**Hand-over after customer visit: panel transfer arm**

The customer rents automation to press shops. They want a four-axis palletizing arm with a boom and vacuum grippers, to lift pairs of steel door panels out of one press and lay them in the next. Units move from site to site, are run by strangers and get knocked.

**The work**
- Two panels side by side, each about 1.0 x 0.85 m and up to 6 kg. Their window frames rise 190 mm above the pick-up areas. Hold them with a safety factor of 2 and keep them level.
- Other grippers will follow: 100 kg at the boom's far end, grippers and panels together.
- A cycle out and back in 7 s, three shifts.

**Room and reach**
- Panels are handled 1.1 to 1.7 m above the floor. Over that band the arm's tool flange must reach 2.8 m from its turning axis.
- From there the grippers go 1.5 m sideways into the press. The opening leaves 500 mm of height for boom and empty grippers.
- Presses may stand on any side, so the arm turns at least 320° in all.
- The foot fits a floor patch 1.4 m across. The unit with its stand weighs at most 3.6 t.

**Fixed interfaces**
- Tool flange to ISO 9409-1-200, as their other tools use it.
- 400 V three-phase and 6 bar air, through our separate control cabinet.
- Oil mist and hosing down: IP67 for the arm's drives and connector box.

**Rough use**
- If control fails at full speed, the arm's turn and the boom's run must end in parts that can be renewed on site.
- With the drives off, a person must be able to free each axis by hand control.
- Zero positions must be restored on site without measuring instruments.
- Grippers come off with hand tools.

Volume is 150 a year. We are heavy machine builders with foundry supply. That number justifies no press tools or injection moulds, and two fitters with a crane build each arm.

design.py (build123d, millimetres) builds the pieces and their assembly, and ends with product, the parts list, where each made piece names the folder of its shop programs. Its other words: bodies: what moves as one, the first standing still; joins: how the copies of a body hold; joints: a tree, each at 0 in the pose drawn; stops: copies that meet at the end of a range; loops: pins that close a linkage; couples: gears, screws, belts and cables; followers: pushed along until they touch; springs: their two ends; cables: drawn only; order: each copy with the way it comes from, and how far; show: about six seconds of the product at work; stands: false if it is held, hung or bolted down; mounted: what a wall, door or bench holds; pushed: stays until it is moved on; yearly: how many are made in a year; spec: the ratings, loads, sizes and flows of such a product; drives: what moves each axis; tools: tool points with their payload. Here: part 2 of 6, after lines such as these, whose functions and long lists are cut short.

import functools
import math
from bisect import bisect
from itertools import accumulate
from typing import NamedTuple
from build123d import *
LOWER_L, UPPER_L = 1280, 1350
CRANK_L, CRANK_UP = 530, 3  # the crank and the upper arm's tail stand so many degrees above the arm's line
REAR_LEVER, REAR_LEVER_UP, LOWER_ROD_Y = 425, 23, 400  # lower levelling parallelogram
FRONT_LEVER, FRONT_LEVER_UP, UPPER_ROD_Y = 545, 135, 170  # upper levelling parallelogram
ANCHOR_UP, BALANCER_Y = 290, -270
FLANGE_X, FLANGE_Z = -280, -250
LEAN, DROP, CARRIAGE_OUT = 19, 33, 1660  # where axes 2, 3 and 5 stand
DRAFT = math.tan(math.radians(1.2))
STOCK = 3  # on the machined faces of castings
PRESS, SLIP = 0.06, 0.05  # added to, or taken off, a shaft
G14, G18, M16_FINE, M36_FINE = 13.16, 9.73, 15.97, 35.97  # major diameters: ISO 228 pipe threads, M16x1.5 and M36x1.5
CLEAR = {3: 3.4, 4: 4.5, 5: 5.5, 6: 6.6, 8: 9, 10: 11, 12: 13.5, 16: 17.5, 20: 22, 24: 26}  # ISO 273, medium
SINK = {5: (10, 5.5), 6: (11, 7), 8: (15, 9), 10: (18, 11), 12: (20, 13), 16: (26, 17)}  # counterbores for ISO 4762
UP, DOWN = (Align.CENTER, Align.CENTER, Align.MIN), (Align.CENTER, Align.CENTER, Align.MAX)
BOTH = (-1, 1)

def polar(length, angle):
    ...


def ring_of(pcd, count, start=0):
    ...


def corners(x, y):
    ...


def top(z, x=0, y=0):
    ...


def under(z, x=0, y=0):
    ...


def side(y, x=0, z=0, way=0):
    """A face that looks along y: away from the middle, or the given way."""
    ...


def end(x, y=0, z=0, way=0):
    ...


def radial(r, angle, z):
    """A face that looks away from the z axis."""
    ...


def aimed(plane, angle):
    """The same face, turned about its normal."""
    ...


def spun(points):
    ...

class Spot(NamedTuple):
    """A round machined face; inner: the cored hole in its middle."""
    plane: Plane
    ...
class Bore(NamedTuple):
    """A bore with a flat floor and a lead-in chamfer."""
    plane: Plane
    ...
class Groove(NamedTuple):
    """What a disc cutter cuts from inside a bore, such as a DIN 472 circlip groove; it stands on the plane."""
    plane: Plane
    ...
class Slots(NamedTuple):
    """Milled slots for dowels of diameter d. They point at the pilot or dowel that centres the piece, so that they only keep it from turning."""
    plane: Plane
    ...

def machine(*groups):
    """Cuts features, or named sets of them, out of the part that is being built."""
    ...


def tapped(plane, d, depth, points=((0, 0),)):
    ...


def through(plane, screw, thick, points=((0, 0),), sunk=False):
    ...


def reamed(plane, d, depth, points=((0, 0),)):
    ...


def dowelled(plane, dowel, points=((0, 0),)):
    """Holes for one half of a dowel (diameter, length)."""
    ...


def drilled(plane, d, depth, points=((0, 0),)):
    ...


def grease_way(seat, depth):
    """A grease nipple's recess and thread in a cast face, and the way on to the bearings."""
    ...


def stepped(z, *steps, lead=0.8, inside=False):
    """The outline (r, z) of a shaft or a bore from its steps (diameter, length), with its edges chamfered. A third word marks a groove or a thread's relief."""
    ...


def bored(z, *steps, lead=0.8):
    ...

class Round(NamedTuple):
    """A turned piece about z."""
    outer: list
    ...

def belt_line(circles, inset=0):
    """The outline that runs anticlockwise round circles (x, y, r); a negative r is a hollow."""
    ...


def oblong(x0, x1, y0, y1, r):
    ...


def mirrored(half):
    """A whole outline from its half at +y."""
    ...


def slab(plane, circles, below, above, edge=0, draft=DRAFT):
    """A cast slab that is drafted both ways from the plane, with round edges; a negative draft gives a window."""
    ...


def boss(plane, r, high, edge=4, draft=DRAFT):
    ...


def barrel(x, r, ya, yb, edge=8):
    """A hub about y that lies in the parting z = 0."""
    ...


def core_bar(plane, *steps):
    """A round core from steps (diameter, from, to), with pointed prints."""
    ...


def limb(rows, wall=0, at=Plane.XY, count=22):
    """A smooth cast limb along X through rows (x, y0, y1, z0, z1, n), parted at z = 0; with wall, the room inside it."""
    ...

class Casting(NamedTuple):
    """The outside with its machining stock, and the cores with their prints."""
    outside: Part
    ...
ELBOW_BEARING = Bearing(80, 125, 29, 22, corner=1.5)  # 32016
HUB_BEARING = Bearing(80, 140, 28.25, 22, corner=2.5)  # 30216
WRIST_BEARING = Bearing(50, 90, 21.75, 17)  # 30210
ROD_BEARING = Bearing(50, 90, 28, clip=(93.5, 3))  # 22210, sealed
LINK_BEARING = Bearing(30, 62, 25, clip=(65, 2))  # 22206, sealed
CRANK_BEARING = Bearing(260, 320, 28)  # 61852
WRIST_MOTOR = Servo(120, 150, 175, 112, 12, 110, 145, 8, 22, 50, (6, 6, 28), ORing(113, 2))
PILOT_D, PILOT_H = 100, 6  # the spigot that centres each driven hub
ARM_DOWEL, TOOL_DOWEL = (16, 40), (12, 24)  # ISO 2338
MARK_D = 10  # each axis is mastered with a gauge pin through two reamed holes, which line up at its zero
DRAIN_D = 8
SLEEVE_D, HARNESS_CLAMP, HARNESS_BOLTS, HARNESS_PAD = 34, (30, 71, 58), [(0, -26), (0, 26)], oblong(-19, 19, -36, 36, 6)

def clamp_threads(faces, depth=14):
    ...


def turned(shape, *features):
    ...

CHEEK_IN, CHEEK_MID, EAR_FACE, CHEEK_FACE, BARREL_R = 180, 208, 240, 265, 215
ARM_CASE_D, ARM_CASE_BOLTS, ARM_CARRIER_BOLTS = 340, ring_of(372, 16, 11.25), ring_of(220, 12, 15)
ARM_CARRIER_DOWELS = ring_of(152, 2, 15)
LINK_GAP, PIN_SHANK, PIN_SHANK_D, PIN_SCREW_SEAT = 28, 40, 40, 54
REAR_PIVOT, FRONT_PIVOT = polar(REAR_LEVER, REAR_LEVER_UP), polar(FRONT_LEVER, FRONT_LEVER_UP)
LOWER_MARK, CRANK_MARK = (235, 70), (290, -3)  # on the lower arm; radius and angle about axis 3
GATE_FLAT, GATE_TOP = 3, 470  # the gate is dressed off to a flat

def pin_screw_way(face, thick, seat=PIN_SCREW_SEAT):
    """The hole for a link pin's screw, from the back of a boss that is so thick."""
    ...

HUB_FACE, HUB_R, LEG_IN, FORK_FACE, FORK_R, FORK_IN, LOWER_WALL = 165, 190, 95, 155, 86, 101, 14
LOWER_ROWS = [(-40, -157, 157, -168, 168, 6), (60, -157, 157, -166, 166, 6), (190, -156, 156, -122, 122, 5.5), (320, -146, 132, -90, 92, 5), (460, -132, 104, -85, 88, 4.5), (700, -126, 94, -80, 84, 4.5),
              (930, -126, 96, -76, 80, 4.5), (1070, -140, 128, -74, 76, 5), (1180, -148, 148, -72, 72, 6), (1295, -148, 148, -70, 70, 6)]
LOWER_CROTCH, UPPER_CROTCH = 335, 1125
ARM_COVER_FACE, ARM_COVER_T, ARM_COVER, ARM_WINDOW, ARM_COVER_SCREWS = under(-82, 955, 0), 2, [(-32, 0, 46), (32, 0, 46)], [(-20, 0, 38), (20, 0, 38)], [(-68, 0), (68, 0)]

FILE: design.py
ARM_PAD, ARM_PAD_Z = [(622, 70), (722, 70)], -86  # threads for the user's cable clips
ARM_BUFFERS, ARM_BUFFER_Z = [(LOWER_CROTCH + 30, s * 50) for s in BOTH], -93  # the crank meets them half a degree past the least angle between the arms
LOWER_CLAMPS = [top(92, 600), aimed(top(86, 860, 48), 18), Plane(Pos(1172, 134, 99) * Rot(0, -25, 0))]  # the last aims the harness past the elbow, beside the upper arm
ELBOW_PILOT, ELBOW_CORED, ELBOW_BOLTS, CRANK_BEARING_Y = 100, 92, ring_of(136, 10), 125
CRANK_FLOAT = 2  # each reducer fixes its own link sideways, so the outer ring of the bearing between them floats


def carrier_slots(face):
    """A reducer's pilot centres the hub, and the two dowels that are pressed into its carrier enter these."""
    return Slots(face, ARM_CARRIER_DOWELS, ARM_DOWEL[0], ARM_DOWEL[1] / 2 + 1)


def prong(way):
    face = side(way * FORK_FACE, LOWER_L)
    return {"prong face": Spot(face, 2 * FORK_R + 6, ELBOW_CORED - 6, 5), "sleeve seat": Bore(face, ELBOW_PILOT, FORK_FACE - FORK_IN + 1, ELBOW_CORED), "sleeve screws": tapped(face, 12, 28, ELBOW_BOLTS)}


LOWER_LEFT = {"hub face": Spot(side(-HUB_FACE), 2 * HUB_R + 4, 84, 6), "pilot": Bore(side(-HUB_FACE), PILOT_D, PILOT_H + 2, 90), "carrier bolts": tapped(side(-HUB_FACE), 16, 32, ARM_CARRIER_BOLTS),
              "carrier dowels": carrier_slots(side(-HUB_FACE)), **prong(-1)}
LOWER_RIGHT = {"hub face": Spot(side(HUB_FACE), 2 * HUB_R + 4, 294, 6), "bearing seat": Bore(side(HUB_FACE), CRANK_BEARING.sliding_seat, HUB_FACE - CRANK_BEARING_Y + CRANK_FLOAT, 300), **prong(1)}
LOWER_HOLES = {"buffers": tapped(under(ARM_BUFFER_Z), 8, 22, ARM_BUFFERS), "clip threads": tapped(under(ARM_PAD_Z), 8, 12, ARM_PAD), "cover screws": tapped(ARM_COVER_FACE, 6, 12, ARM_COVER_SCREWS),
               "mastering hole": reamed(side(-156, *LOWER_MARK), MARK_D, 24), **clamp_threads(LOWER_CLAMPS)}


@functools.cache
def lower_arm_casting():
    with BuildPart() as outside:
        add(limb(LOWER_ROWS))
        add(slab(Plane.XY, oblong(-300, LOWER_CROTCH, -LEG_IN - 3, LEG_IN + 3, 40), 200, 200, draft=-DRAFT), mode=Mode.SUBTRACT)
        add(slab(Plane.XY, oblong(UPPER_CROTCH, 1500, -FORK_IN - 3, FORK_IN + 3, 30), 200, 200, draft=-DRAFT), mode=Mode.SUBTRACT)
        for s in BOTH:
            add(barrel(0, HUB_R, s * LEG_IN, s * (HUB_FACE + 6), 10))
            add(barrel(LOWER_L, FORK_R, s * FORK_IN, s * (FORK_FACE + 5)))
        add([boss(under(-40, *p), 22, -ARM_BUFFER_Z - 40, 1.5) for p in ARM_BUFFERS])
        add(slab(under(-40), [(*p, 22) for p in ARM_PAD], 0, -ARM_PAD_Z - 40, 4))
        add([slab(face.offset(-40), HARNESS_PAD, 0, 40, 2) for face in LOWER_CLAMPS[:2]])
        post = slab(top(0, LOWER_CLAMPS[2].origin.X - 2, LOWER_CLAMPS[2].origin.Y + 1), oblong(-18, 18, -36, 37, 6), 12, 130)
        add(post.split(LOWER_CLAMPS[2], Keep.BOTTOM))
        add(slab(ARM_COVER_FACE.offset(-40), [(x, y, r + 4) for x, y, r in ARM_COVER], 0, 40, 2))
        add([slab(top(-100), [(1055, y, 17), (1100, y, 17)], 0, 36, 5) for y in (-70, 45)], mode=Mode.SUBTRACT)  # pockets between the fork's ribs
    with BuildPart() as room:
        add(limb([(LOWER_CROTCH + 22, -140, 122, -88, 90, 5), *LOWER_ROWS[4:7], (1020, -132, 112, -68, 77, 5), (1090, -138, 126, -62, 74, 5)], LOWER_WALL, count=14))
        add(core_bar(Plane.YZ, (80, 240, 1180)))
        add(slab(ARM_COVER_FACE.offset(-70), ARM_WINDOW, 0, 118))  # core print and hand hole
    return Casting(outside.part, [room.part, core_bar(side(0, way=1), (90, -230, -120), (300, -120, 230)), core_bar(side(0, LOWER_L, way=1), (ELBOW_CORED, -210, 210))])


def make_lower_arm():
    with BuildPart() as arm:
        add(lower_arm_casting().raw())
        machine(LOWER_LEFT, LOWER_RIGHT, LOWER_HOLES)
    return arm.part


def make_arm_cover():
    with BuildPart() as cover:
        with BuildSketch():
            add(Face(belt_line(ARM_COVER)))
            with Locations(*ARM_COVER_SCREWS):
                Circle(CLEAR[6] / 2, mode=Mode.SUBTRACT)
        extrude(amount=ARM_COVER_T)
    return cover.part


# ---------------------------------------------------------------- crank and counterweight: x from axis 3 through the rod's pin
CRANK_HUB_R, CRANK_FACE, CLEVIS_IN, CLEVIS_FACE, CLEVIS_R, CRANK_END, CRANK_FLANGE = 125, 85, 36, 72, 66, 650, 30
CRANK_TRUNK = [(20, -78, 78, -116, 112, 5), (120, -74, 74, -112, 84, 5), (230, -70, 70, -102, 42, 5), (330, -68, 68, -92, 26, 5), (430, -67, 67, -78, 44, 6), (530, -67, 67, -58, 56, 6), (635, -67, 67, -48, 48, 6)]
CRANK_SLOT = 335
JOURNAL_BOLTS, WEIGHT_BOLTS, WEIGHT_DOWELS = ring_of(186, 12), corners(108, 25), [(-70, 0), (70, 0)]
PIN_D, PIN_HEAD_D, PIN_HEAD_T, PIN_BOLTS = 60, 104, 8, ring_of(84, 4, 45)


def clevis(y, x, z=0, stock=STOCK, deep=CLEVIS_FACE - CLEVIS_IN + 2):
    """A cheek's outer face and its bore; the pin's head is screwed to the one at +y."""
    return {"cheek face": Spot(side(y, x, z), 2 * CLEVIS_R + 8, stock=stock), "pin bore": Bore(side(y, x, z), PIN_D, deep), **({"pin screws": tapped(side(y, x, z), 8, 16, PIN_BOLTS)} if y > 0 else {})}


CRANK_RIGHT = {"hub face": Spot(side(CRANK_FACE), 2 * CRANK_HUB_R + 4, 84, 5), "pilot": Bore(side(CRANK_FACE), PILOT_D, PILOT_H + 2, 90), "journal bolts": tapped(side(CRANK_FACE), 16, 30, JOURNAL_BOLTS), **clevis(CLEVIS_FACE, CRANK_L, stock=4)}
CRANK_LEFT = clevis(-CLEVIS_FACE, CRANK_L, stock=4)
CRANK_HOLES = {"weight bolts": through(end(CRANK_END), 20, CRANK_FLANGE + 8, WEIGHT_BOLTS), "weight dowels": dowelled(end(CRANK_END), ARM_DOWEL, WEIGHT_DOWELS),
               "mastering hole": reamed(side(CLEVIS_FACE, *polar(CRANK_MARK[0], CRANK_MARK[1] - CRANK_UP)), MARK_D, 24)}


@functools.cache
def crank_casting():
    with BuildPart() as outside:
        add(limb(CRANK_TRUNK, count=16))
        add(slab(Plane.XY, oblong(CRANK_END - CRANK_FLANGE - 2, CRANK_END + 4, -140, 140, 10), 54, 54, 5))
        add(slab(Plane.XY, oblong(CRANK_SLOT, 800, -CLEVIS_IN - 2, CLEVIS_IN + 2, 20), 150, 150, draft=-DRAFT), mode=Mode.SUBTRACT)
        add(barrel(0, CRANK_HUB_R, -CRANK_FACE, CRANK_FACE + 5))
        add([barrel(CRANK_L, CLEVIS_R, s * CLEVIS_IN, s * (CLEVIS_FACE + 4), 5) for s in BOTH])
    with BuildPart() as room:
        add(core_bar(side(0, way=1), (170, -140, 40), (90, 40, 140)))
        add(limb([(40, -45, 42, -70, 62, 3), (140, -45, 42, -76, 44, 3), (270, -38, 36, -62, 8, 3)], count=6))
    with BuildPart() as seats:  # square seats for the counterweight's bolts
        add([slab(Plane.XY, oblong(CRANK_END - CRANK_FLANGE - 40, CRANK_END, *sorted((s * 84, s * 170)), 6), 75, 75) for s in BOTH])
        split(bisect_by=end(CRANK_END - CRANK_FLANGE), keep=Keep.BOTTOM)
    return Casting(outside.part, [room.part, *seats.part.solids()])


def make_crank():
    with BuildPart() as crank:
        add(crank_casting().raw())
        split(bisect_by=end(CRANK_END), keep=Keep.BOTTOM)
        machine(CRANK_RIGHT, CRANK_LEFT, CRANK_HOLES)
    return crank.part


JOURNAL_COLLAR = CRANK_BEARING_Y + CRANK_BEARING.width
CRANK_JOURNAL = Round(stepped(CRANK_FACE - PILOT_H, (PILOT_D - SLIP, PILOT_H), (CRANK_BEARING.journal, JOURNAL_COLLAR - CRANK_FACE), (276, HUB_FACE - JOURNAL_COLLAR)),
                      bored(CRANK_FACE - PILOT_H, (80, HUB_FACE - CRANK_FACE - 2), (PILOT_D, PILOT_H + 2)))
JOURNAL_HOLES = {"crank bolts": through(top(HUB_FACE), 16, HUB_FACE - CRANK_FACE, JOURNAL_BOLTS, True), "carrier bolts": tapped(top(HUB_FACE), 16, 32, ARM_CARRIER_BOLTS),
                 "carrier dowels": carrier_slots(top(HUB_FACE))}


def make_crank_journal():
    return turned(CRANK_JOURNAL, JOURNAL_HOLES)


WEIGHT_SECTIONS = {0: [(659, -50, 12), (702, -76, -14), (832, -250, 20), (905, -90, 40), (972, 141, 16), (659, 56, 12)],
                   150: [(662, -47, 12), (705, -72, -14), (831, -250, 16), (884, -88, 40), (964, 135, 16), (662, 52, 12)],
                   355: [(722, -41, 12), (738, -66, -14), (829, -249, 10), (845, -86, 40), (865, 6, 16), (760, -25, 12)]}
WEIGHT_SLOT, WEIGHT_SLOT_HALF = [(600, -36), (1040, 124), (1040, 220), (600, 220)], 42  # the drive rod swings in here
# the weight's heart is cored out through the slot's floor, which leaves walls of 50 to 80
WEIGHT_HOLLOW = {60: [(762, -38, 10), (737, -129, -74), (829, -152, 10), (885, 2, 10)],
                 90: [(728, 13, 10), (702, -72, -74), (827, -150, 10), (902, 70, 10)],
                 160: [(738, 10, 10), (704, -70, -74), (825, -138, 10), (888, 58, 10)],
                 290: [(785, -26, 10), (763, -90, -40), (822, -122, 10), (832, -14, 10)]}
WEIGHT_NECK = oblong(790, 865, -32, 32, 20)
WEIGHT_HOLES = {"weight bolts": tapped(end(CRANK_END, way=-1), 20, 44, WEIGHT_BOLTS), "weight dowels": dowelled(end(CRANK_END, way=-1), ARM_DOWEL, WEIGHT_DOWELS[:1]),
                **{f"lifting eyes at {y}": tapped(Plane((x, 0, z), (0, 1, 0), (3, 0, -1)), 16, 30, [(-y, 0), (y, 0)]) for x, y, z in ((865, 90, -225), (854, 270, -220))}}
WEIGHT_SEAT = {"dowel slot": Slots(end(CRANK_END, way=-1), WEIGHT_DOWELS[1:], ARM_DOWEL[0], ARM_DOWEL[1] / 2 + 1, WEIGHT_DOWELS[0])}


@functools.cache
def counterweight_casting():
    ribs = [Pos(-STOCK, y, 0) * (Plane.XZ * belt_line(WEIGHT_SECTIONS[abs(y)])) for y in (-355, -150, 0, 150, 355)]
    with BuildPart() as core:
        with BuildSketch(Plane.XZ):
            Polygon(*WEIGHT_SLOT, align=None)
        extrude(amount=WEIGHT_SLOT_HALF, both=True, taper=2)
        add(Solid.make_loft([Pos(0, y, 0) * (Plane.XZ * belt_line(WEIGHT_HOLLOW[abs(y)])) for y in sorted(s * y for s in BOTH for y in WEIGHT_HOLLOW)], ruled=True))
        add(slab(top(-50), WEIGHT_NECK, 0, 150, draft=0))
    return Casting(Solid.make_loft(ribs, ruled=True), [core.part])


def make_counterweight():
    with BuildPart() as weight:
        add(counterweight_casting().raw())
        split(bisect_by=end(CRANK_END), keep=Keep.TOP)
        machine(WEIGHT_HOLES, WEIGHT_SEAT)
    return weight.part


# ---------------------------------------------------------------- rods: x from eye to eye, z along the pins
DRIVE_EYE_R, DRIVE_EYE_HALF = 62, 30
DRIVE_ROD_ROWS = [(30, -36, 36, -24, 24, 3), (200, -42, 42, -28, 28, 3), (640, -45, 45, -29, 29, 3), (1080, -42, 42, -28, 28, 3), (1250, -36, 36, -24, 24, 3)]


def eye_seat(bearing, half, x=0, cored=0):
    """A bearing's seat, with a shoulder behind the bearing and a circlip before it."""
    return {f"seat at {x}": Bore(top(half, x), bearing.seat, half + bearing.width / 2, cored), f"way at {x}": Bore(top(-bearing.width / 2, x), bearing.od - 8, half - bearing.width / 2 + 0.5, cored, 0),
            f"circlip groove at {x}": Groove(top(bearing.width / 2, x), bearing.clip[0], bearing.clip[1] + 0.15)}


DRIVE_ROD_BACK = {"eye faces": Spot(under(-DRIVE_EYE_HALF), 2 * DRIVE_EYE_R + 4, 66, points=[(0, 0), (LOWER_L, 0)]),
                  **{f"way at {x}": Bore(under(-DRIVE_EYE_HALF, x), ROD_BEARING.od - 8, 18, 70, 0) for x in (0, LOWER_L)}}
DRIVE_ROD_FRONT = {"eye faces": DRIVE_ROD_BACK["eye faces"]._replace(plane=top(DRIVE_EYE_HALF)), **eye_seat(ROD_BEARING, DRIVE_EYE_HALF, 0, 70), **eye_seat(ROD_BEARING, DRIVE_EYE_HALF, LOWER_L, 70)}


def cast_eye(r, half):
    """A drum about z that is drafted both ways from z = 0."""
    rim = r - half * DRAFT
    return spun([(0, -half), (rim - 5, -half), (rim, 5 - half), (r, 0), (rim, half - 5), (rim - 5, half), (0, half)])


def cast_hole(d, half):
    return spun([(0, -half), (d / 2 + half * 2 * DRAFT, -half), (d / 2, 0), (d / 2 + half * 2 * DRAFT, half), (0, half)])


@functools.cache
def drive_rod_casting():
    with BuildPart() as outside:
        add(limb(DRIVE_ROD_ROWS, count=12))
        with Locations((0, 0), (LOWER_L, 0)):
            add(Rot(0, 0, 90) * cast_eye(DRIVE_EYE_R, DRIVE_EYE_HALF + STOCK))
            add(Rot(0, 0, 90) * cast_hole(70, 40), mode=Mode.SUBTRACT)
    return Casting(outside.part)


def make_drive_rod():
    with BuildPart() as rod:
        add(drive_rod_casting().raw())
        machine(DRIVE_ROD_BACK, DRIVE_ROD_FRONT)
    return rod.part


EYE_R, EYE_HALF, EYE_L, EYE_NECK, EYE_SOCKET, SOCKET_BORE, UPPER_ROD_D, LOWER_ROD_D, LOWER_ROD_BORE = 45, 20, 200, 24, 20, 12, 36, 40, 24
ROD_EYE = mirrored([(EYE_L - 3, EYE_NECK - 3, 3), (75, EYE_NECK + 40, -40), (0, 0, EYE_R)])
ROD_EYE_SEAT, ROD_EYE_END = eye_seat(LINK_BEARING, EYE_HALF), {"rod socket": drilled(end(EYE_L), SOCKET_BORE, EYE_SOCKET + 1)}
# Both rods are bevelled and butt-welded to their eyes through the whole section: a tenon backs the root, and a collar sets the root gap.
# The most that weight asks is 24.5 kN or 30 MPa of the lower rod, and 31 kN or 36 MPa of the upper, of which a swing of the boom cycles 28; such welds last for ever under 41 (FAT 71)
ROOT_GAP, ROOT_FACE, TENON_PLAY, SPIGOT_L = 1.5, 1.5, 0.2, 40
UPPER_ROD_L, LOWER_ROD_L = [length - 2 * (EYE_L + ROOT_GAP) for length in (UPPER_L, LOWER_L)]
TENON, UPPER_ROOT, LOWER_ROOT = (SOCKET_BORE - TENON_PLAY, EYE_SOCKET), SOCKET_BORE + 2 * ROOT_FACE, LOWER_ROD_BORE + 2 * ROOT_FACE
LOWER_ROD = Round(stepped(0, (LOWER_ROD_D, LOWER_ROD_L), lead=(LOWER_ROD_D - LOWER_ROOT) / 2), [(LOWER_ROD_BORE / 2, 0), (LOWER_ROD_BORE / 2, LOWER_ROD_L)])
UPPER_ROD_END = [*stepped(-EYE_SOCKET - ROOT_GAP, TENON, (UPPER_ROOT, ROOT_GAP), lead=0.5)[:3], (UPPER_ROOT / 2, -ROOT_GAP)]
UPPER_ROD = Round([*UPPER_ROD_END, *stepped(0, (UPPER_ROD_D, UPPER_ROD_L), lead=(UPPER_ROD_D - UPPER_ROOT) / 2), *((r, UPPER_ROD_L - z) for r, z in UPPER_ROD_END[::-1])])
ROD_SPIGOT = Round(stepped(-EYE_SOCKET, TENON, (LOWER_ROOT, ROOT_GAP), (LOWER_ROD_BORE - TENON_PLAY, SPIGOT_L), lead=0.5))


def eye(outline, half, *features):
    with BuildPart() as piece:
        extrude(Face(belt_line(outline)), half, both=True)
        machine(*features)
    return piece.part


def make_rod_eye():
    return eye(ROD_EYE, EYE_HALF, ROD_EYE_SEAT, ROD_EYE_END)


def bar(d, length, bore=0):
    with BuildPart() as piece:
        with BuildSketch():
            Circle(d / 2)
            if bore:
                Circle(bore / 2, mode=Mode.SUBTRACT)
        extrude(amount=length)
    return piece.part


def make_upper_rod():
    return turned(UPPER_ROD)


def make_lower_rod():
    return turned(LOWER_ROD)


def make_rod_spigot():
    return turned(ROD_SPIGOT)


# ---------------------------------------------------------------- upper arm: x from the elbow to the tail
UPPER_WALL, ELBOW_HUB_R, ELBOW_HUB_HALF, NOSE_R, NOSE_HALF = 12, 88, 95, 68, 65
UPPER_ROWS = [(-1345, -54, 58, -54, 54, 3), (-1280, -46, 96, -60, 60, 2.6), (-1100, -8, 135, -65, 65, 2.3), (-840, 45, 182, -68, 68, 2.3), (-600, 80, 250, -76, 76, 2.8), (-400, 92, 300, -83, 83, 3.5),
              (-170, 78, 338, -88, 88, 4.5), (50, 60, 356, -90, 90, 5), (160, 56, 312, -90, 90, 5), (300, 44, 186, -82, 82, 5), (420, 4, 116, -68, 68, 5), (535, -22, 80, -66, 66, 6)]
TAIL, TAIL_SLOT = polar(CRANK_L, CRANK_UP), 385
ELBOW_CUP_Y, WRIST_CUP_Y, ELBOW_SEAL_W, WRIST_SEAL_W = 53, 33.25, 12, 8  # the shoulders behind the taper bearings' outer rings, and the seals before them
GUARD_Y, GUARD_T, GUARD_POSTS = -122, 2, [(-640, 150), (-280, 260), (-200, 165), (15, 315), (270, 140)]
SERVICE_BOX_AT, SERVICE_BOX_SIZE, SERVICE_BOX_BOLTS = Pos(110, 233) * Rot(0, 0, -33), (100, 125, 45), corners(40, 52)
HUB_WAY, NOSE_WAY = 104, 80  # they centre the spacers between the bearings until shaft and pin come
UPPER_WINDOWS = [[(-520, 178, 30), (-425, 192, 30)], [(-45, 240, 36), (-30, 255, 36)]]  # core prints
NOSE_PRINT = side(60, -1170, 48)
UPPER_CLAMPS = [aimed(side(87, -475, 174), 166), aimed(side(86, -690, 112), 163)]
# a bracket under the arm holds the harness outside the sweep of the wrist's lever
BRACKET_PAD, BRACKET_DRAFT, BRACKET_T, BRACKET_OUTLINE, BRACKET_BOLTS, WRIST_HARNESS_Y = Pos(-1000, 0, 6) * Rot(0, -11, 0), 3, 8, oblong(-20, 20, -200, -2, 5), [(0, -20), (0, -46)], 161
BRACKET_FACE = Plane(BRACKET_PAD * Rot(180 + BRACKET_DRAFT, 0, 0))
BRACKET_CLAMP = aimed(under(0, 0, -WRIST_HARNESS_Y), 180)
BRACKET_THREADS = tapped(BRACKET_CLAMP, 6, BRACKET_T + 2, HARNESS_BOLTS)


def upper_side(way):
    hub, nose = side(way * ELBOW_HUB_HALF), side(way * NOSE_HALF, -UPPER_L)
    return {"hub face": Spot(hub, 2 * ELBOW_HUB_R, 88), "elbow bearing seat": Bore(hub, ELBOW_BEARING.seat, ELBOW_HUB_HALF - ELBOW_CUP_Y, 98), "room for the cage": Bore(side(way * ELBOW_CUP_Y), 112, 6, HUB_WAY - 2, 0),
            "nose face": Spot(nose, 2 * NOSE_R, 68), "wrist bearing seat": Bore(nose, WRIST_BEARING.seat, NOSE_HALF - WRIST_CUP_Y, 70),
            "wrist spacer's way": Bore(side(way * WRIST_CUP_Y, -UPPER_L), NOSE_WAY, WRIST_CUP_Y + 0.5, 70, 0), **clevis(way * CLEVIS_FACE, *TAIL)}


UPPER_RIGHT = upper_side(1)
UPPER_LEFT = {**upper_side(-1), "guard posts": Spot(side(GUARD_Y), 36, points=GUARD_POSTS), "guard screws": tapped(side(GUARD_Y), 8, 18, GUARD_POSTS)}
ELBOW_NIPPLE, NOSE_NIPPLE = Plane(Rot(0, 120, 0) * Pos(0, 0, ELBOW_HUB_R - 2)), under(2 - NOSE_R, -UPPER_L)
UPPER_HOLES = [grease_way(ELBOW_NIPPLE, 40), grease_way(NOSE_NIPPLE, 30), tapped(side(-64), 12, 28, [(-1204, 72), (-1237, 25)]), clamp_threads(UPPER_CLAMPS, 13), tapped(BRACKET_FACE, 8, 14, BRACKET_BOLTS)]


@functools.cache
def upper_arm_casting():
    with BuildPart() as outside:
        add(limb(UPPER_ROWS, at=Plane.XZ, count=30))
        add(slab(Plane.XZ, [(0, 0, ELBOW_HUB_R - 6), (110, 125, 30), (-110, 135, 30)], 84, 84, 14))
        with Locations(Plane.XZ):
            add(cast_eye(ELBOW_HUB_R, ELBOW_HUB_HALF + STOCK))
            add(Pos(-UPPER_L, 0) * Rot(0, 0, 180) * cast_eye(NOSE_R, NOSE_HALF + STOCK))
            add(Pos(*TAIL) * cast_eye(CLEVIS_R, CLEVIS_FACE + STOCK))
        add([boss(side(-30, *p), 14, STOCK - GUARD_Y - 30, 1, 0.05) for p in GUARD_POSTS])
        add([slab(face.offset(-face.origin.Y), [(x, y, r + 2) for x, y, r in HARNESS_PAD], 0, face.origin.Y, 2) for face in UPPER_CLAMPS])
        add(slab(Plane(BRACKET_PAD * Plane.XZ.location), oblong(-30, 30, 0, 60, 6), 58, 25, 2, math.tan(math.radians(BRACKET_DRAFT))))
    with BuildPart() as room:
        add(limb([(-1255, -40, 100, -60, 60, 2.6), *UPPER_ROWS[2:8], (160, 56, 306, -90, 90, 5), (300, 46, 180, -82, 82, 5), (360, 28, 142, -74, 74, 5)], UPPER_WALL, Plane.XZ, 26))
        add(Solid.make_cylinder(ELBOW_HUB_R - 4, 300, side(-150, way=1)), mode=Mode.SUBTRACT)
        add([slab(Plane.XZ, window, right, 130) for window, right in zip(UPPER_WINDOWS, (0, 130))])
        add(boss(NOSE_PRINT.offset(-30), 20, 90))
    slot = slab(Plane.XZ, oblong(TAIL_SLOT, 670, -110, 190, 20), CLEVIS_IN, CLEVIS_IN)
    return Casting(outside.part, [room.part, slot, Plane.XZ.location * cast_eye(HUB_WAY / 2, 150), Pos(-UPPER_L, 0) * Plane.XZ.location * cast_eye(37, 115)])


def make_upper_arm():
    with BuildPart() as arm:
        add(upper_arm_casting().raw())
        machine(UPPER_LEFT, UPPER_RIGHT, *UPPER_HOLES)
    return arm.part


def bracket_blank():
    with BuildPart() as blank:
        with BuildSketch():
            add(Face(belt_line(BRACKET_OUTLINE)))
            with Locations(*BRACKET_BOLTS):
                Circle(CLEAR[8] / 2, mode=Mode.SUBTRACT)
        extrude(amount=BRACKET_T)
    return blank.part


def make_harness_bracket():
    with BuildPart() as bracket:
        add(bracket_blank())
        machine(BRACKET_THREADS)
    return bracket.part


GUARD_OUTLINE = [(-675, 79), (-298, 123), (-51, 142), (254, 112), (365, 146), (190, 348), (-34, 374), (-511, 296), (-538, 256), (-700, 210)]
GUARD_FOLDS, GUARD_BEND_R = [(0, 24), (6, 44)], 3  # the edge that each flange hangs on, and its straight length


def guard_edge(k):
    """A place at the start of the outline's edge k, with x along it and y inward, and the edge's length."""
    a, b = Vector(GUARD_OUTLINE[k]), Vector(GUARD_OUTLINE[k + 1])
    return Plane(a, b - a, (0, 0, 1)).location, (b - a).length


def guard_web():
    with BuildSketch() as web:
        Polygon(*GUARD_OUTLINE, align=None)
        add([Face(belt_line(window)) for window in UPPER_WINDOWS], mode=Mode.SUBTRACT)
        with Locations(*GUARD_POSTS):
            Circle(CLEAR[8] / 2, mode=Mode.SUBTRACT)
        with Locations(SERVICE_BOX_AT), Locations(*SERVICE_BOX_BOLTS):
            Circle(CLEAR[6] / 2, mode=Mode.SUBTRACT)
    return web.sketch


def make_arm_guard():
    r, t = GUARD_BEND_R, GUARD_T
    with BuildPart() as guard:
        extrude(guard_web(), t)
        for k, leg in GUARD_FOLDS:
            place, length = guard_edge(k)
            with BuildSketch(Plane(place * Plane.YZ.location)):
                with BuildLine():
                    RadiusArc((0, t), (-r - t, -r), -r - t)
                    Polyline((-r - t, -r), (-r - t, -r - leg), (-r, -r - leg), (-r, -r))
                    RadiusArc((-r, -r), (0, 0), r)
                    Line((0, 0), (0, t))
                make_face()
            extrude(amount=length, dir=Plane(place).x_dir)
    return guard.part


# ---------------------------------------------------------------- elbow link: a flat triangle that leans across the three pins
# The cones' load centres lie 130 apart: 30 kN in the lower rod put 50 kN on the outer bearing (C0 183 kN) and 120 MPa in the shaft
LINK_HUB_IN, LINK_HUB_Y, LINK_HUB_OUT, LINK_CONE_IN, LINK_CONE_OUT, LINK_BOSS_HALF = 192, 233, 366, 206, 336, 30
LINK_HUB_R, LINK_BELLY_R, LINK_CORE_D = 88, 112, 126
LINK_CENTRES = [Vector(0, LINK_HUB_Y, 0), Vector(REAR_PIVOT[0], LOWER_ROD_Y - LINK_GAP - LINK_BOSS_HALF, REAR_PIVOT[1]), Vector(FRONT_PIVOT[0], UPPER_ROD_Y + LINK_GAP + LINK_BOSS_HALF, FRONT_PIVOT[1])]
LINK_PLANE = Plane(LINK_CENTRES[0], LINK_CENTRES[1] - LINK_CENTRES[2], (LINK_CENTRES[1] - LINK_CENTRES[0]).cross(LINK_CENTRES[2] - LINK_CENTRES[0]))
LINK_FRONT_FACE, LINK_REAR_FACE = side(UPPER_ROD_Y + LINK_GAP, *FRONT_PIVOT, -1), side(LOWER_ROD_Y - LINK_GAP, *REAR_PIVOT)
LINK_CROWN, LINK_WINDOW = (-40, 30, 300), [(-5, 125, 30), (70, 195, 22), (-190, 200, 18)]
LINK_RIM, LINK_RIB = [(300, 286, 14), (-40, 30, 303), (-430, 284, 14), (-40, 30, -275)], [(-365, 285, 9), (-245, 165, 9)]


def on_link(plane):
    return Plane(LINK_PLANE.location.inverse() * plane.location)

def link_side(way, y, cone, pin, other_pin):
    """What is cut from one side: a bearing's seat, one pin's boss, and the screw hole of the other."""
    hub = on_link(side(y, way=way))
    return {"hub face": Spot(hub, 2 * LINK_HUB_R + 12, LINK_CORE_D - 8), "bearing seat": Bore(hub, HUB_BEARING.seat, abs(y - cone) + HUB_BEARING.width, LINK_CORE_D),
            "boss": Spot(on_link(pin), 88), "pin bore": Bore(on_link(pin), PIN_SHANK_D, PIN_SHANK + 3), "pin screw": pin_screw_way(on_link(other_pin), 2 * LINK_BOSS_HALF + STOCK)}


LINK_LEFT, LINK_RIGHT = link_side(-1, LINK_HUB_IN, LINK_CONE_IN, LINK_FRONT_FACE, LINK_REAR_FACE), link_side(1, LINK_HUB_OUT, LINK_CONE_OUT, LINK_REAR_FACE, LINK_FRONT_FACE)
LINK_NIPPLE = under(-93, 0, 285)
LINK_GREASE = grease_way(on_link(LINK_NIPPLE), 40)


@functools.cache
def elbow_link_casting():
    hub, rear, front = [LINK_PLANE.to_local_coords(c) for c in LINK_CENTRES]
    inner, outer = [on_link(side(y)) for y in (LINK_HUB_IN - STOCK, LINK_HUB_OUT + STOCK)]
    belly = (inner.origin + outer.origin) / 2
    with BuildPart() as outside:
        add(slab(Plane.XY, [(0, 0, 70), (rear.X, rear.Y, 36), LINK_CROWN, (front.X, front.Y, 36)], 18, 18, 10))
        add([slab(Plane.XY, LINK_RIM, 26, 26, 8), slab(Plane.XY, LINK_RIB, 24, 24, 5)])
        add(slab(Plane.XY, LINK_WINDOW, 30, 30, draft=-0.15), mode=Mode.SUBTRACT)
        add(Solid.make_loft([Wire.make_circle(r, face) for r, face in ((LINK_HUB_R, inner), (LINK_BELLY_R, Plane((belly.X, belly.Y, 0), (inner.x_dir.X, inner.x_dir.Y, 0), (0, 0, inner.z_dir.Z))), (LINK_HUB_R, outer))], ruled=True))
        cap = math.degrees(math.asin((LINK_BOSS_HALF + STOCK) / 50))
        add([Solid.make_sphere(50, on_link(side(centre.Y, centre.X, centre.Z)), -cap, cap) for centre in LINK_CENTRES[1:]])
    r, low, high = LINK_CORE_D / 2, LINK_HUB_IN - STOCK, LINK_HUB_OUT + STOCK
    return Casting(outside.part, [on_link(side(0, way=1)).location * spun([(0, low - 50), (r - 18, low - 50), (r, low), (r, high), (r - 18, high + 50), (0, high + 50)])])


def make_elbow_link():
    with BuildPart() as link:
        add(elbow_link_casting().raw())
        machine(LINK_LEFT, LINK_RIGHT, LINK_GREASE)
    return link.part


# ---------------------------------------------------------------- shafts and pins; z is the distance from the joint's middle
# One shaft runs through both prongs of the fork, in two flanged sleeves, so that the prongs take the levelling rods' moment as a couple. The right sleeve is pressed on.
# With 24.5 kN in the lower rod, the prongs bear 42 MPa and the shaft 110, and the elbow's cones tilt 1.3 minutes of arc.
# A nut at each end clamps a pair of cones through a spacer, which is faced to set them; the shims are picked to centre the arm and to fill what is left
ELBOW_FLANGE_D, ELBOW_FLANGE_T, SHIM_T = 164, 20, 1
ELBOW_CONE_Y, ELBOW_OUT, BALANCER_IN = ELBOW_CUP_Y + ELBOW_BEARING.width, FORK_FACE + SHIM_T + ELBOW_FLANGE_T, -BALANCER_Y - ROD_BEARING.width / 2
HUB_SEAL_LAND, LINK_NUT_T, TAB_WASHER_T, SLEEVE_BORE = 100, 15, 1.8, HUB_BEARING.bore + 0.02
ELBOW_SLEEVE = Round(stepped(ELBOW_CONE_Y, (ELBOW_PILOT - SLIP, FORK_FACE + SHIM_T - ELBOW_CONE_Y), (ELBOW_FLANGE_D, ELBOW_FLANGE_T), (HUB_SEAL_LAND, LINK_CONE_IN - ELBOW_OUT)), bored(ELBOW_CONE_Y, (SLEEVE_BORE, LINK_CONE_IN - ELBOW_CONE_Y)))
NUT_SEATS, NUT_THREAD_L = (LINK_CONE_IN, LINK_CONE_OUT), 20
SHAFT_STEPS = stepped(0.5 - BALANCER_IN - ROD_BEARING.width, (ROD_BEARING.bore, ROD_BEARING.width - 0.5), (62, BALANCER_IN - LINK_CONE_IN - NUT_THREAD_L), (HUB_BEARING.sliding_journal, sum(NUT_SEATS) + 2 * NUT_THREAD_L))
SLEEVE_SEAT = [(d / 2, z) for d, z in ((HUB_BEARING.sliding_journal, ELBOW_CONE_Y), (SLEEVE_BORE + PRESS, ELBOW_CONE_Y + 2), (SLEEVE_BORE + PRESS, LINK_CONE_IN - 2), (HUB_BEARING.sliding_journal, LINK_CONE_IN))]
LINK_SHAFT = Round(SHAFT_STEPS[:-2] + SLEEVE_SEAT + SHAFT_STEPS[-2:])
LINK_SHAFT_THREADS = [(HUB_BEARING.bore, s * (seat + NUT_THREAD_L), s * (seat - 3)) for s, seat in zip(BOTH, NUT_SEATS)]
TAB_WAY_W, TAB_WAY_FLOOR, TAB_WAYS = 12, 36, [(s * (seat - 1), s * (seat + NUT_THREAD_L + 7)) for s, seat in zip(BOTH, NUT_SEATS)]  # for DIN 5406 MB16 washers
ELBOW_SPACER_L, HUB_SPACER_L = 2 * ELBOW_CUP_Y + 4, LINK_CONE_OUT - LINK_CONE_IN - 2 * HUB_BEARING.width + 4
ELBOW_SPACER = Round(stepped(-ELBOW_SPACER_L / 2, (92, 40), (HUB_WAY - 5, ELBOW_SPACER_L - 80), (92, 40), lead=0.5), bored(-ELBOW_SPACER_L / 2, (ELBOW_BEARING.bore + 0.3, ELBOW_SPACER_L), lead=2.5))
HUB_SPACER = Round(stepped(-HUB_SPACER_L / 2, (92, HUB_SPACER_L), lead=0.5), bored(-HUB_SPACER_L / 2, (HUB_BEARING.bore + 0.3, HUB_SPACER_L), lead=1))
LINK_SHAFT_END = tapped(under(LINK_SHAFT.outer[0][1]), 10, 24)
ELBOW_FLANGE_HOLES = {"flange screws": through(top(ELBOW_OUT), 12, ELBOW_FLANGE_T + 4, ELBOW_BOLTS)}
LINK_PIN = Round(stepped(-PIN_SHANK, (PIN_SHANK_D + PRESS, PIN_SHANK), (52, 12), (38, LINK_GAP - LINK_BEARING.width / 2 - 12), (LINK_BEARING.bore, LINK_BEARING.width - 0.5)))
LINK_PIN_THREAD = tapped(under(-PIN_SHANK), 16, 30)
ANCHOR_PIN = Round(stepped(-56, (ROD_BEARING.bore + PRESS, 56), (62, BALANCER_IN - EAR_FACE), (ROD_BEARING.bore, ROD_BEARING.width - 0.5)))
WASHER_T = 9  # it bridges its pin's end to clamp the inner ring: 180 MPa under 15 kN
PIN_WASHER, EYE_WASHER = [Round(stepped(0, (d, WASHER_T)), bored(0, (CLEAR[10], WASHER_T), lead=0.3)) for d in (40, 62)]
WRIST_FACE, WRIST_CONE_Y, THIMBLE_END = 115, WRIST_CUP_Y + WRIST_BEARING.width, 28


def end_thread(shape, d=10, depth=24):
    return tapped(top(shape.outer[-1][1]), d, depth)


def fork_pin(face, grip, d):
    """A pin whose head lies on a cheek at -face; its shoulder and its thimble clamp the inner rings between -grip and grip."""
    return Round(stepped(-face - PIN_HEAD_T, (PIN_HEAD_D, PIN_HEAD_T), (PIN_D - SLIP, face - grip), (d, face + grip - THIMBLE_END - 2)))


def thimble(face, grip):
    return Round(stepped(grip, (PIN_D - SLIP, face - grip)), bored(grip, (ROD_BEARING.bore + SLIP, face - grip - THIMBLE_END), (CLEAR[16], THIMBLE_END - SINK[16][1]), SINK[16], lead=0.5))


ROD_PIN, ROD_THIMBLE = fork_pin(CLEVIS_FACE, ROD_BEARING.width / 2, ROD_BEARING.bore), thimble(CLEVIS_FACE, ROD_BEARING.width / 2)
WRIST_PIN, WRIST_THIMBLE = fork_pin(WRIST_FACE, WRIST_CONE_Y, WRIST_BEARING.sliding_journal), thimble(WRIST_FACE, WRIST_CONE_Y)
WRIST_SPACER_L = 2 * WRIST_CUP_Y + 4  # faced to suit its bearings: the thimble's screw clamps through it, not through the rollers
WRIST_SPACER = Round(stepped(-WRIST_SPACER_L / 2, (60, 20), (NOSE_WAY - 1, WRIST_SPACER_L - 40), (60, 20), lead=0.5), bored(-WRIST_SPACER_L / 2, (WRIST_BEARING.bore + 0.3, WRIST_SPACER_L), lead=1))


def pin_head_holes(face):
    return through(under(-face - PIN_HEAD_T), 8, PIN_HEAD_T + 3, PIN_BOLTS)


def make_link_shaft():
    with BuildPart() as shaft:
        revolve(LINK_SHAFT.section())
        with BuildSketch(end(TAB_WAY_FLOOR)):
            for z0, z1 in TAB_WAYS:
                SlotCenterPoint((0, (z0 + z1) / 2), (0, z1), TAB_WAY_W)
        extrude(amount=TAB_WAY_W, mode=Mode.SUBTRACT)
        machine(LINK_SHAFT_END)
    return shaft.part


def make_elbow_sleeve():
    return turned(ELBOW_SLEEVE, ELBOW_FLANGE_HOLES)


def make_elbow_spacer():
    return turned(ELBOW_SPACER)


def make_hub_spacer():
    return turned(HUB_SPACER)


def make_elbow_shim():
    with BuildPart() as shim:
        with BuildSketch():
            Circle(ELBOW_FLANGE_D / 2)
            Circle(ELBOW_PILOT / 2 + 0.5, mode=Mode.SUBTRACT)
            with Locations(*ELBOW_BOLTS):
                Circle(CLEAR[12] / 2, mode=Mode.SUBTRACT)
        extrude(amount=SHIM_T)
    return shim.part


def make_wrist_spacer():
    return turned(WRIST_SPACER)


def make_link_pin():
    return turned(LINK_PIN, LINK_PIN_THREAD, end_thread(LINK_PIN))


def make_anchor_pin():
    return turned(ANCHOR_PIN, end_thread(ANCHOR_PIN))


def make_pin_washer():
    return turned(PIN_WASHER)


def make_eye_washer():
    return turned(EYE_WASHER)


def make_rod_pin():
    return turned(ROD_PIN, pin_head_holes(CLEVIS_FACE), end_thread(ROD_PIN, 16, 32))


def make_rod_thimble():
    return turned(ROD_THIMBLE)


def make_wrist_pin():
    return turned(WRIST_PIN, pin_head_holes(WRIST_FACE), end_thread(WRIST_PIN, 16, 32))


def make_wrist_thimble():
    return turned(WRIST_THIMBLE)


# ---------------------------------------------------------------- spring balancer: z from the elbow toward the anchor
BALANCER_D, BALANCER_BORE, BALANCER_FROM, BALANCER_TO, PISTON_ROD_D, BALANCER_EYE_L, BALANCER_EYE_HALF = 190, 174, 123, 890, 40, 88, 22


def balancer_length(lean):
    x, z = polar(LOWER_L, 90 + lean)
    return math.hypot(x, z - ANCHOR_UP)


BALANCER_EYE = mirrored([(BALANCER_EYE_L - 6, 46, 6), (0, 0, 62)])
STUD, STUD_L, NUT_STUD_L = [(20, 21), (16.2, 4, "relief")], 25, 56
STUD_PIN, STUD_PIN_IN = (6, 40), 17  # each stud is tightened in its eye, drilled through the eye's hole and pinned, so far from the shoulder
BALANCER_EYE_SEAT = eye_seat(ROD_BEARING, BALANCER_EYE_HALF)
BALANCER_EYE_END = {"stud pin": drilled(top(BALANCER_EYE_HALF, BALANCER_EYE_L - STUD_PIN_IN), STUD_PIN[0], 2 * BALANCER_EYE_HALF + 1), "stud thread": tapped(end(BALANCER_EYE_L), 20, 29)}
BALANCER_FIT, PISTON_D, BAND_T, BAND_W = BALANCER_BORE - 0.1, BALANCER_BORE - 1, 1.5, 15  # the bore is honed, and only the piston's guide band touches it
GLAND_SPIGOT, GLAND_NOSE, PISTON_T, PISTON_ROD_L, BUSH_D, BUSH_L = 30, 20, 22, 705, 46, 50
SPRING_STEP_D, SPRING_STEP, SPRING_GUIDE_D, SPRING_GUIDE_L, PISTON_HUB_D, PISTON_HUB = 130, 6, 95, 320, 60, 30  # the step centres the outer spring and bears the inner one
BALANCER_HEAD = Round(stepped(BALANCER_EYE_L - STUD_L, *STUD)[:-2] + [(STUD[1][0] / 2, BALANCER_EYE_L), (58, BALANCER_EYE_L), (60, 108), (90, 113), (BALANCER_D / 2, 118), (BALANCER_D / 2, BALANCER_FROM),
                      (BALANCER_FIT / 2, BALANCER_FROM), (BALANCER_FIT / 2, BALANCER_FROM + 9), (BALANCER_FIT / 2 - 1, BALANCER_FROM + 10)])
GLAND_FROM = BALANCER_TO - GLAND_SPIGOT - GLAND_NOSE
BALANCER_GLAND = Round(stepped(GLAND_FROM, (SPRING_GUIDE_D, GLAND_NOSE - SPRING_STEP), (SPRING_STEP_D, SPRING_STEP), (BALANCER_FIT, GLAND_SPIGOT), (BALANCER_D, 8)), bored(GLAND_FROM, (BUSH_D - 0.05, BUSH_L), (PISTON_ROD_D + 2, 8)))
GLAND_FACES, GLAND_NIPPLE = [radial(BALANCER_D / 2, 22.5 + 45 * k, BALANCER_TO - GLAND_SPIGOT / 2) for k in range(8)], top(BALANCER_TO + 8, 0, 36)
GLAND_THREADS = [*(tapped(face.offset(-8), 10, 20) for face in GLAND_FACES), tapped(GLAND_NIPPLE, G18, 8), drilled(GLAND_NIPPLE, 5, BUSH_L + 8.5)]
GLAND_HOLES = [through(face, 10, 14) for face in GLAND_FACES]
PISTON_LAND = (PISTON_D, (PISTON_T - BAND_W) / 2 - 0.1)
PISTON = Round(stepped(-PISTON_T, PISTON_LAND, (BALANCER_BORE - 2 * BAND_T, BAND_W + 0.2, "groove"), PISTON_LAND, (PISTON_HUB_D - 0.4, PISTON_HUB)), bored(-PISTON_T, (24.5, PISTON_T), (PISTON_ROD_D + 0.2, PISTON_HUB)))
PISTON_VENTS = drilled(top(PISTON_HUB), 6, PISTON_HUB + PISTON_T + 1, ring_of((PISTON_ROD_D + PISTON_HUB_D) / 2, 4))  # the air changes sides through the hub, inside the spring guide
PISTON_ROD = Round(stepped(-NUT_STUD_L, (24, NUT_STUD_L), (PISTON_ROD_D, PISTON_ROD_L), *STUD[::-1]))
ROD_FLATS, ROD_FLATS_L = 36, 11  # for a spanner; they stay clear of the bush
HEAD_PIN_HOLE, ROD_PIN_HOLE = [drilled(side(10, 0, z), STUD_PIN[0], 21) for z in (BALANCER_EYE_L - STUD_PIN_IN, PISTON_ROD_L + STUD_PIN_IN)]
SPRING_GUIDE = Round(stepped(0, (SPRING_STEP_D, SPRING_STEP), (SPRING_GUIDE_D, SPRING_GUIDE_L)), [(PISTON_HUB_D / 2, 0), (PISTON_HUB_D / 2, SPRING_STEP + SPRING_GUIDE_L)])
PISTON_AT = balancer_length(LEAN) - BALANCER_EYE_L - PISTON_ROD_L
OUTER_FITTED = BALANCER_TO - GLAND_SPIGOT - PISTON_AT
INNER_FITTED = OUTER_FITTED - 2 * SPRING_STEP
# Outside diameter, wire, active coils, free length. Of opposite hands, shot-peened and preset, in grease: 4 kN and 220 MPa upright, 12.4 kN and 690 MPa at full reach
OUTER_SPRING, INNER_SPRING = (165, 17, 15, 810), (123, 13, 20, 780)


def make_balancer_eye():
    return eye(BALANCER_EYE, BALANCER_EYE_HALF, BALANCER_EYE_SEAT, BALANCER_EYE_END)


def make_balancer_head():
    return turned(BALANCER_HEAD, HEAD_PIN_HOLE)


def make_balancer_tube():
    with BuildPart() as tube:
        with BuildSketch(top(BALANCER_FROM)):
            Circle(BALANCER_D / 2)
            Circle(BALANCER_BORE / 2, mode=Mode.SUBTRACT)
        extrude(amount=BALANCER_TO - BALANCER_FROM)
        machine(*GLAND_HOLES)
    return tube.part


def make_balancer_gland():
    return turned(BALANCER_GLAND, *GLAND_THREADS)


def make_piston():
    return turned(PISTON, PISTON_VENTS)


def make_piston_rod():
    with BuildPart() as rod:
        revolve(PISTON_ROD.section())
        with Locations(*[side(s * ROD_FLATS / 2, 0, PISTON_ROD_L) for s in BOTH]):
            Box(PISTON_ROD_D, 2 * ROD_FLATS_L, 5, align=UP, mode=Mode.SUBTRACT)
        machine(ROD_PIN_HOLE)
    return rod.part


def make_spring_guide():
    return turned(SPRING_GUIDE)


def make_outer_spring():
    return bar(OUTER_SPRING[0], OUTER_FITTED, OUTER_SPRING[0] - 2 * OUTER_SPRING[1])


def make_inner_spring():
    return bar(INNER_SPRING[0], INNER_FITTED, INNER_SPRING[0] - 2 * INNER_SPRING[1])


# ---------------------------------------------------------------- wrist, about its pivot
WRIST_R, WRIST_PAD, WRIST_PARTING, WRIST_SEAT, WRIST_ROOF, WRIST_CHEEK_MID, WRIST_CHEEK_HALF = 130, -52, -150, -185, -82, 92, 20
WRIST_CASE_D, WRIST_CASE_BOLTS = 206, ring_of(228, 12, 15)
WRIST_DRAIN_R, WRIST_DRAIN_WAY, WRIST_CARRIER_PCD = 62, 105, 152  # the drain and a dowel take the places of two of twelve screws
WRIST_CARRIER_BOLTS, WRIST_CARRIER_DOWEL = [p for k, p in enumerate(ring_of(WRIST_CARRIER_PCD, 12, -WRIST_DRAIN_WAY)) if k % 6], [polar(-WRIST_CARRIER_PCD / 2, WRIST_DRAIN_WAY)]
WRIST_LEDGE = -130
WRIST_BODY = mirrored([(-165, 92, 32), (FLANGE_X, 0, WRIST_R)])
WRIST_ROOM = [(0, -215), (95, -215), (99, WRIST_SEAT), (97, WRIST_ROOF - 4), (93, WRIST_ROOF), (0, WRIST_ROOF)]
WRIST_GROMMET, GROMMET_D = side(WRIST_CHEEK_MID + WRIST_CHEEK_HALF, -205, 22), 25  # for motor 4's leads
WRIST_EAR, WRIST_EAR_TOP = oblong(-38, 38, 100, 266, 10), -133
WRIST_CLAMPS = [aimed(side(WRIST_HARNESS_Y - HARNESS_CLAMP[2] / 2, -200, -75), 160), aimed(top(WRIST_EAR_TOP, FLANGE_X, 246), 90)]
MARK_LUG_IN, MARK_LUG_OUT, DISC_MARK_Z = 134, 157, 14  # a lug under the ear leads the gauge pin into the turning disc's rim
WRIST_CHEEK = [(0, 0, 70), (-205, -92, 30), (-185, -142, 30)]
WRIST_LEVER = [(0, 0, 70), (-15, 175, -90), (*FRONT_PIVOT, 46), (-305, -92, 24), (-185, -142, 30)]
WRIST_MOTOR_PAD, WRIST_REDUCER_FACE, LEVER_FACE = top(WRIST_PAD, FLANGE_X), under(WRIST_SEAT, FLANGE_X), side(UPPER_ROD_Y - LINK_GAP, *FRONT_PIVOT)
WRIST_UNDER = {"reducer face": Spot(WRIST_REDUCER_FACE, 262, WRIST_CASE_D - 14), "reducer seat": Bore(WRIST_REDUCER_FACE, WRIST_CASE_D, 22, WRIST_CASE_D - 10), "reducer bolts": tapped(WRIST_REDUCER_FACE, 10, 24, WRIST_CASE_BOLTS),
               "motor seat": Bore(under(WRIST_ROOF, FLANGE_X), WRIST_MOTOR.pilot, WRIST_PAD - WRIST_ROOF + 3, lead=0)}
WRIST_PAD_OUTLINE, WRIST_PAD_CUT = mirrored([(30, 30, 40), (-30, 30, 40), (-43, 0, 40)]), 4  # faced through the motor's seat, since the lever bars the way from above
WRIST_CHEEK_IN = WRIST_CHEEK_MID - WRIST_CHEEK_HALF
WRIST_LEFT = {**clevis(-WRIST_FACE, 0, deep=44), "lever pin screw": pin_screw_way(LEVER_FACE, UPPER_ROD_Y - LINK_GAP - WRIST_CHEEK_IN)}
WRIST_RIGHT = {**clevis(WRIST_FACE, 0, deep=44), "lever boss": Spot(LEVER_FACE, 80), "lever pin bore": Bore(LEVER_FACE, PIN_SHANK_D, PIN_SHANK + 3)}
WRIST_HOLES = {"motor screws": tapped(WRIST_MOTOR_PAD, 8, 18, WRIST_MOTOR.bolts()),
               "oil plug": tapped(WRIST_MOTOR_PAD, G14, 34, [(-72, 0)]), "harness way": drilled(WRIST_GROMMET, GROMMET_D, 55),
               "user's threads": tapped(side(WRIST_CHEEK_IN, way=-1), 16, 24, [(-325, 143), (-325, 198)]), **clamp_threads(WRIST_CLAMPS),
               "mastering hole": reamed(side(MARK_LUG_OUT, FLANGE_X, FLANGE_Z + DISC_MARK_Z), MARK_D, MARK_LUG_OUT - MARK_LUG_IN)}


@functools.cache
def wrist_housing_casting():
    with BuildPart() as outside:
        add(slab(top(WRIST_PARTING), WRIST_BODY, 26, WRIST_PAD + 2 - WRIST_PARTING, 16))
        add(slab(top(WRIST_PAD), oblong(-420, -190, -200, 1 - WRIST_CHEEK_MID - WRIST_CHEEK_HALF, 10), WRIST_PAD - WRIST_LEDGE, 20, 6, 0), mode=Mode.SUBTRACT)
        add(boss(under(WRIST_PARTING, FLANGE_X), 126, WRIST_PARTING - WRIST_SEAT + STOCK, 1))
        for way, outline in ((-1, WRIST_CHEEK), (1, WRIST_LEVER)):
            add(slab(Plane.XZ.offset(-way * WRIST_CHEEK_MID), outline, WRIST_CHEEK_HALF, WRIST_CHEEK_HALF, 10))
            add(boss(side(way * WRIST_CHEEK_MID), 56, WRIST_FACE + STOCK - WRIST_CHEEK_MID, 1))
        add(slab(WRIST_CLAMPS[0].offset(-30), HARNESS_PAD, 0, 30, 2))
        add(slab(top(WRIST_PARTING, FLANGE_X), WRIST_EAR, 8, WRIST_EAR_TOP - WRIST_PARTING, 2))
        add(slab(top(WRIST_PARTING, FLANGE_X), oblong(-18, 18, MARK_LUG_IN, MARK_LUG_OUT, 7), WRIST_PARTING - FLANGE_Z - 3, 0, 3))
        add(boss(side(WRIST_CHEEK_MID, *FRONT_PIVOT), 33, UPPER_ROD_Y - LINK_GAP + STOCK - WRIST_CHEEK_MID, 1))
    return Casting(outside.part, [Pos(FLANGE_X, 0) * spun(WRIST_ROOM)])


def make_wrist_housing():
    with BuildPart() as wrist:
        add(wrist_housing_casting().raw())
        extrude(WRIST_MOTOR_PAD * Face(belt_line(WRIST_PAD_OUTLINE)), WRIST_PAD_CUT, mode=Mode.SUBTRACT)
        machine(WRIST_UNDER, WRIST_LEFT, WRIST_RIGHT, WRIST_HOLES)
        split(bisect_by=side(GATE_FLAT - WRIST_R), keep=Keep.BOTTOM)
    return wrist.part


# the tool face is z = 0: ISO 9409-1-200, with 11 M12
DISC_D, DISC_T, TOOL_PILOT_D, TOOL_BOLTS, TOOL_DOWEL_AT = 250, 28, 125, ring_of(200, 12)[1:], ring_of(200, 12)[:1]
TURNING_DISC = Round(stepped(0, (DISC_D, DISC_T), (PILOT_D - SLIP, PILOT_H)), bored(0, (TOOL_PILOT_D, PILOT_H + 2), (60, DISC_T - 2)))
DISC_HOLES = {"carrier bolts": through(under(0), 12, DISC_T, WRIST_CARRIER_BOLTS, True), "dowel": dowelled(under(0), TOOL_DOWEL, TOOL_DOWEL_AT), "carrier dowel": Slots(top(DISC_T), WRIST_CARRIER_DOWEL, TOOL_DOWEL[0], DISC_T)}
WRIST_DRAIN = radial(DISC_D / 2, WRIST_DRAIN_WAY, 16)
DISC_JIG = {"tool threads": tapped(under(0), 12, DISC_T + 4, TOOL_BOLTS), "mastering hole": reamed(radial(DISC_D / 2, 90, DISC_MARK_Z), MARK_D, 12),
            "drain plug": tapped(WRIST_DRAIN, G14, 13), "drain": drilled(WRIST_DRAIN, DRAIN_D, DISC_D / 2 - WRIST_DRAIN_R + 1), "sump": drilled(top(DISC_T), DRAIN_D, 14, [polar(WRIST_DRAIN_R, WRIST_DRAIN_WAY)])}


def make_turning_disc():
    return turned(TURNING_DISC, DISC_HOLES, DISC_JIG)


# ---------------------------------------------------------------- boom, from the middle of the tool face; it points to -y
DRUM_H, ADAPTER_T = 95, 20
BEAM_TOP, BEAM_BOTTOM, BEAM_HALF, BEAM_TIP, BEAM_HEEL = -DRUM_H - ADAPTER_T, -285, 80, -2060, 280
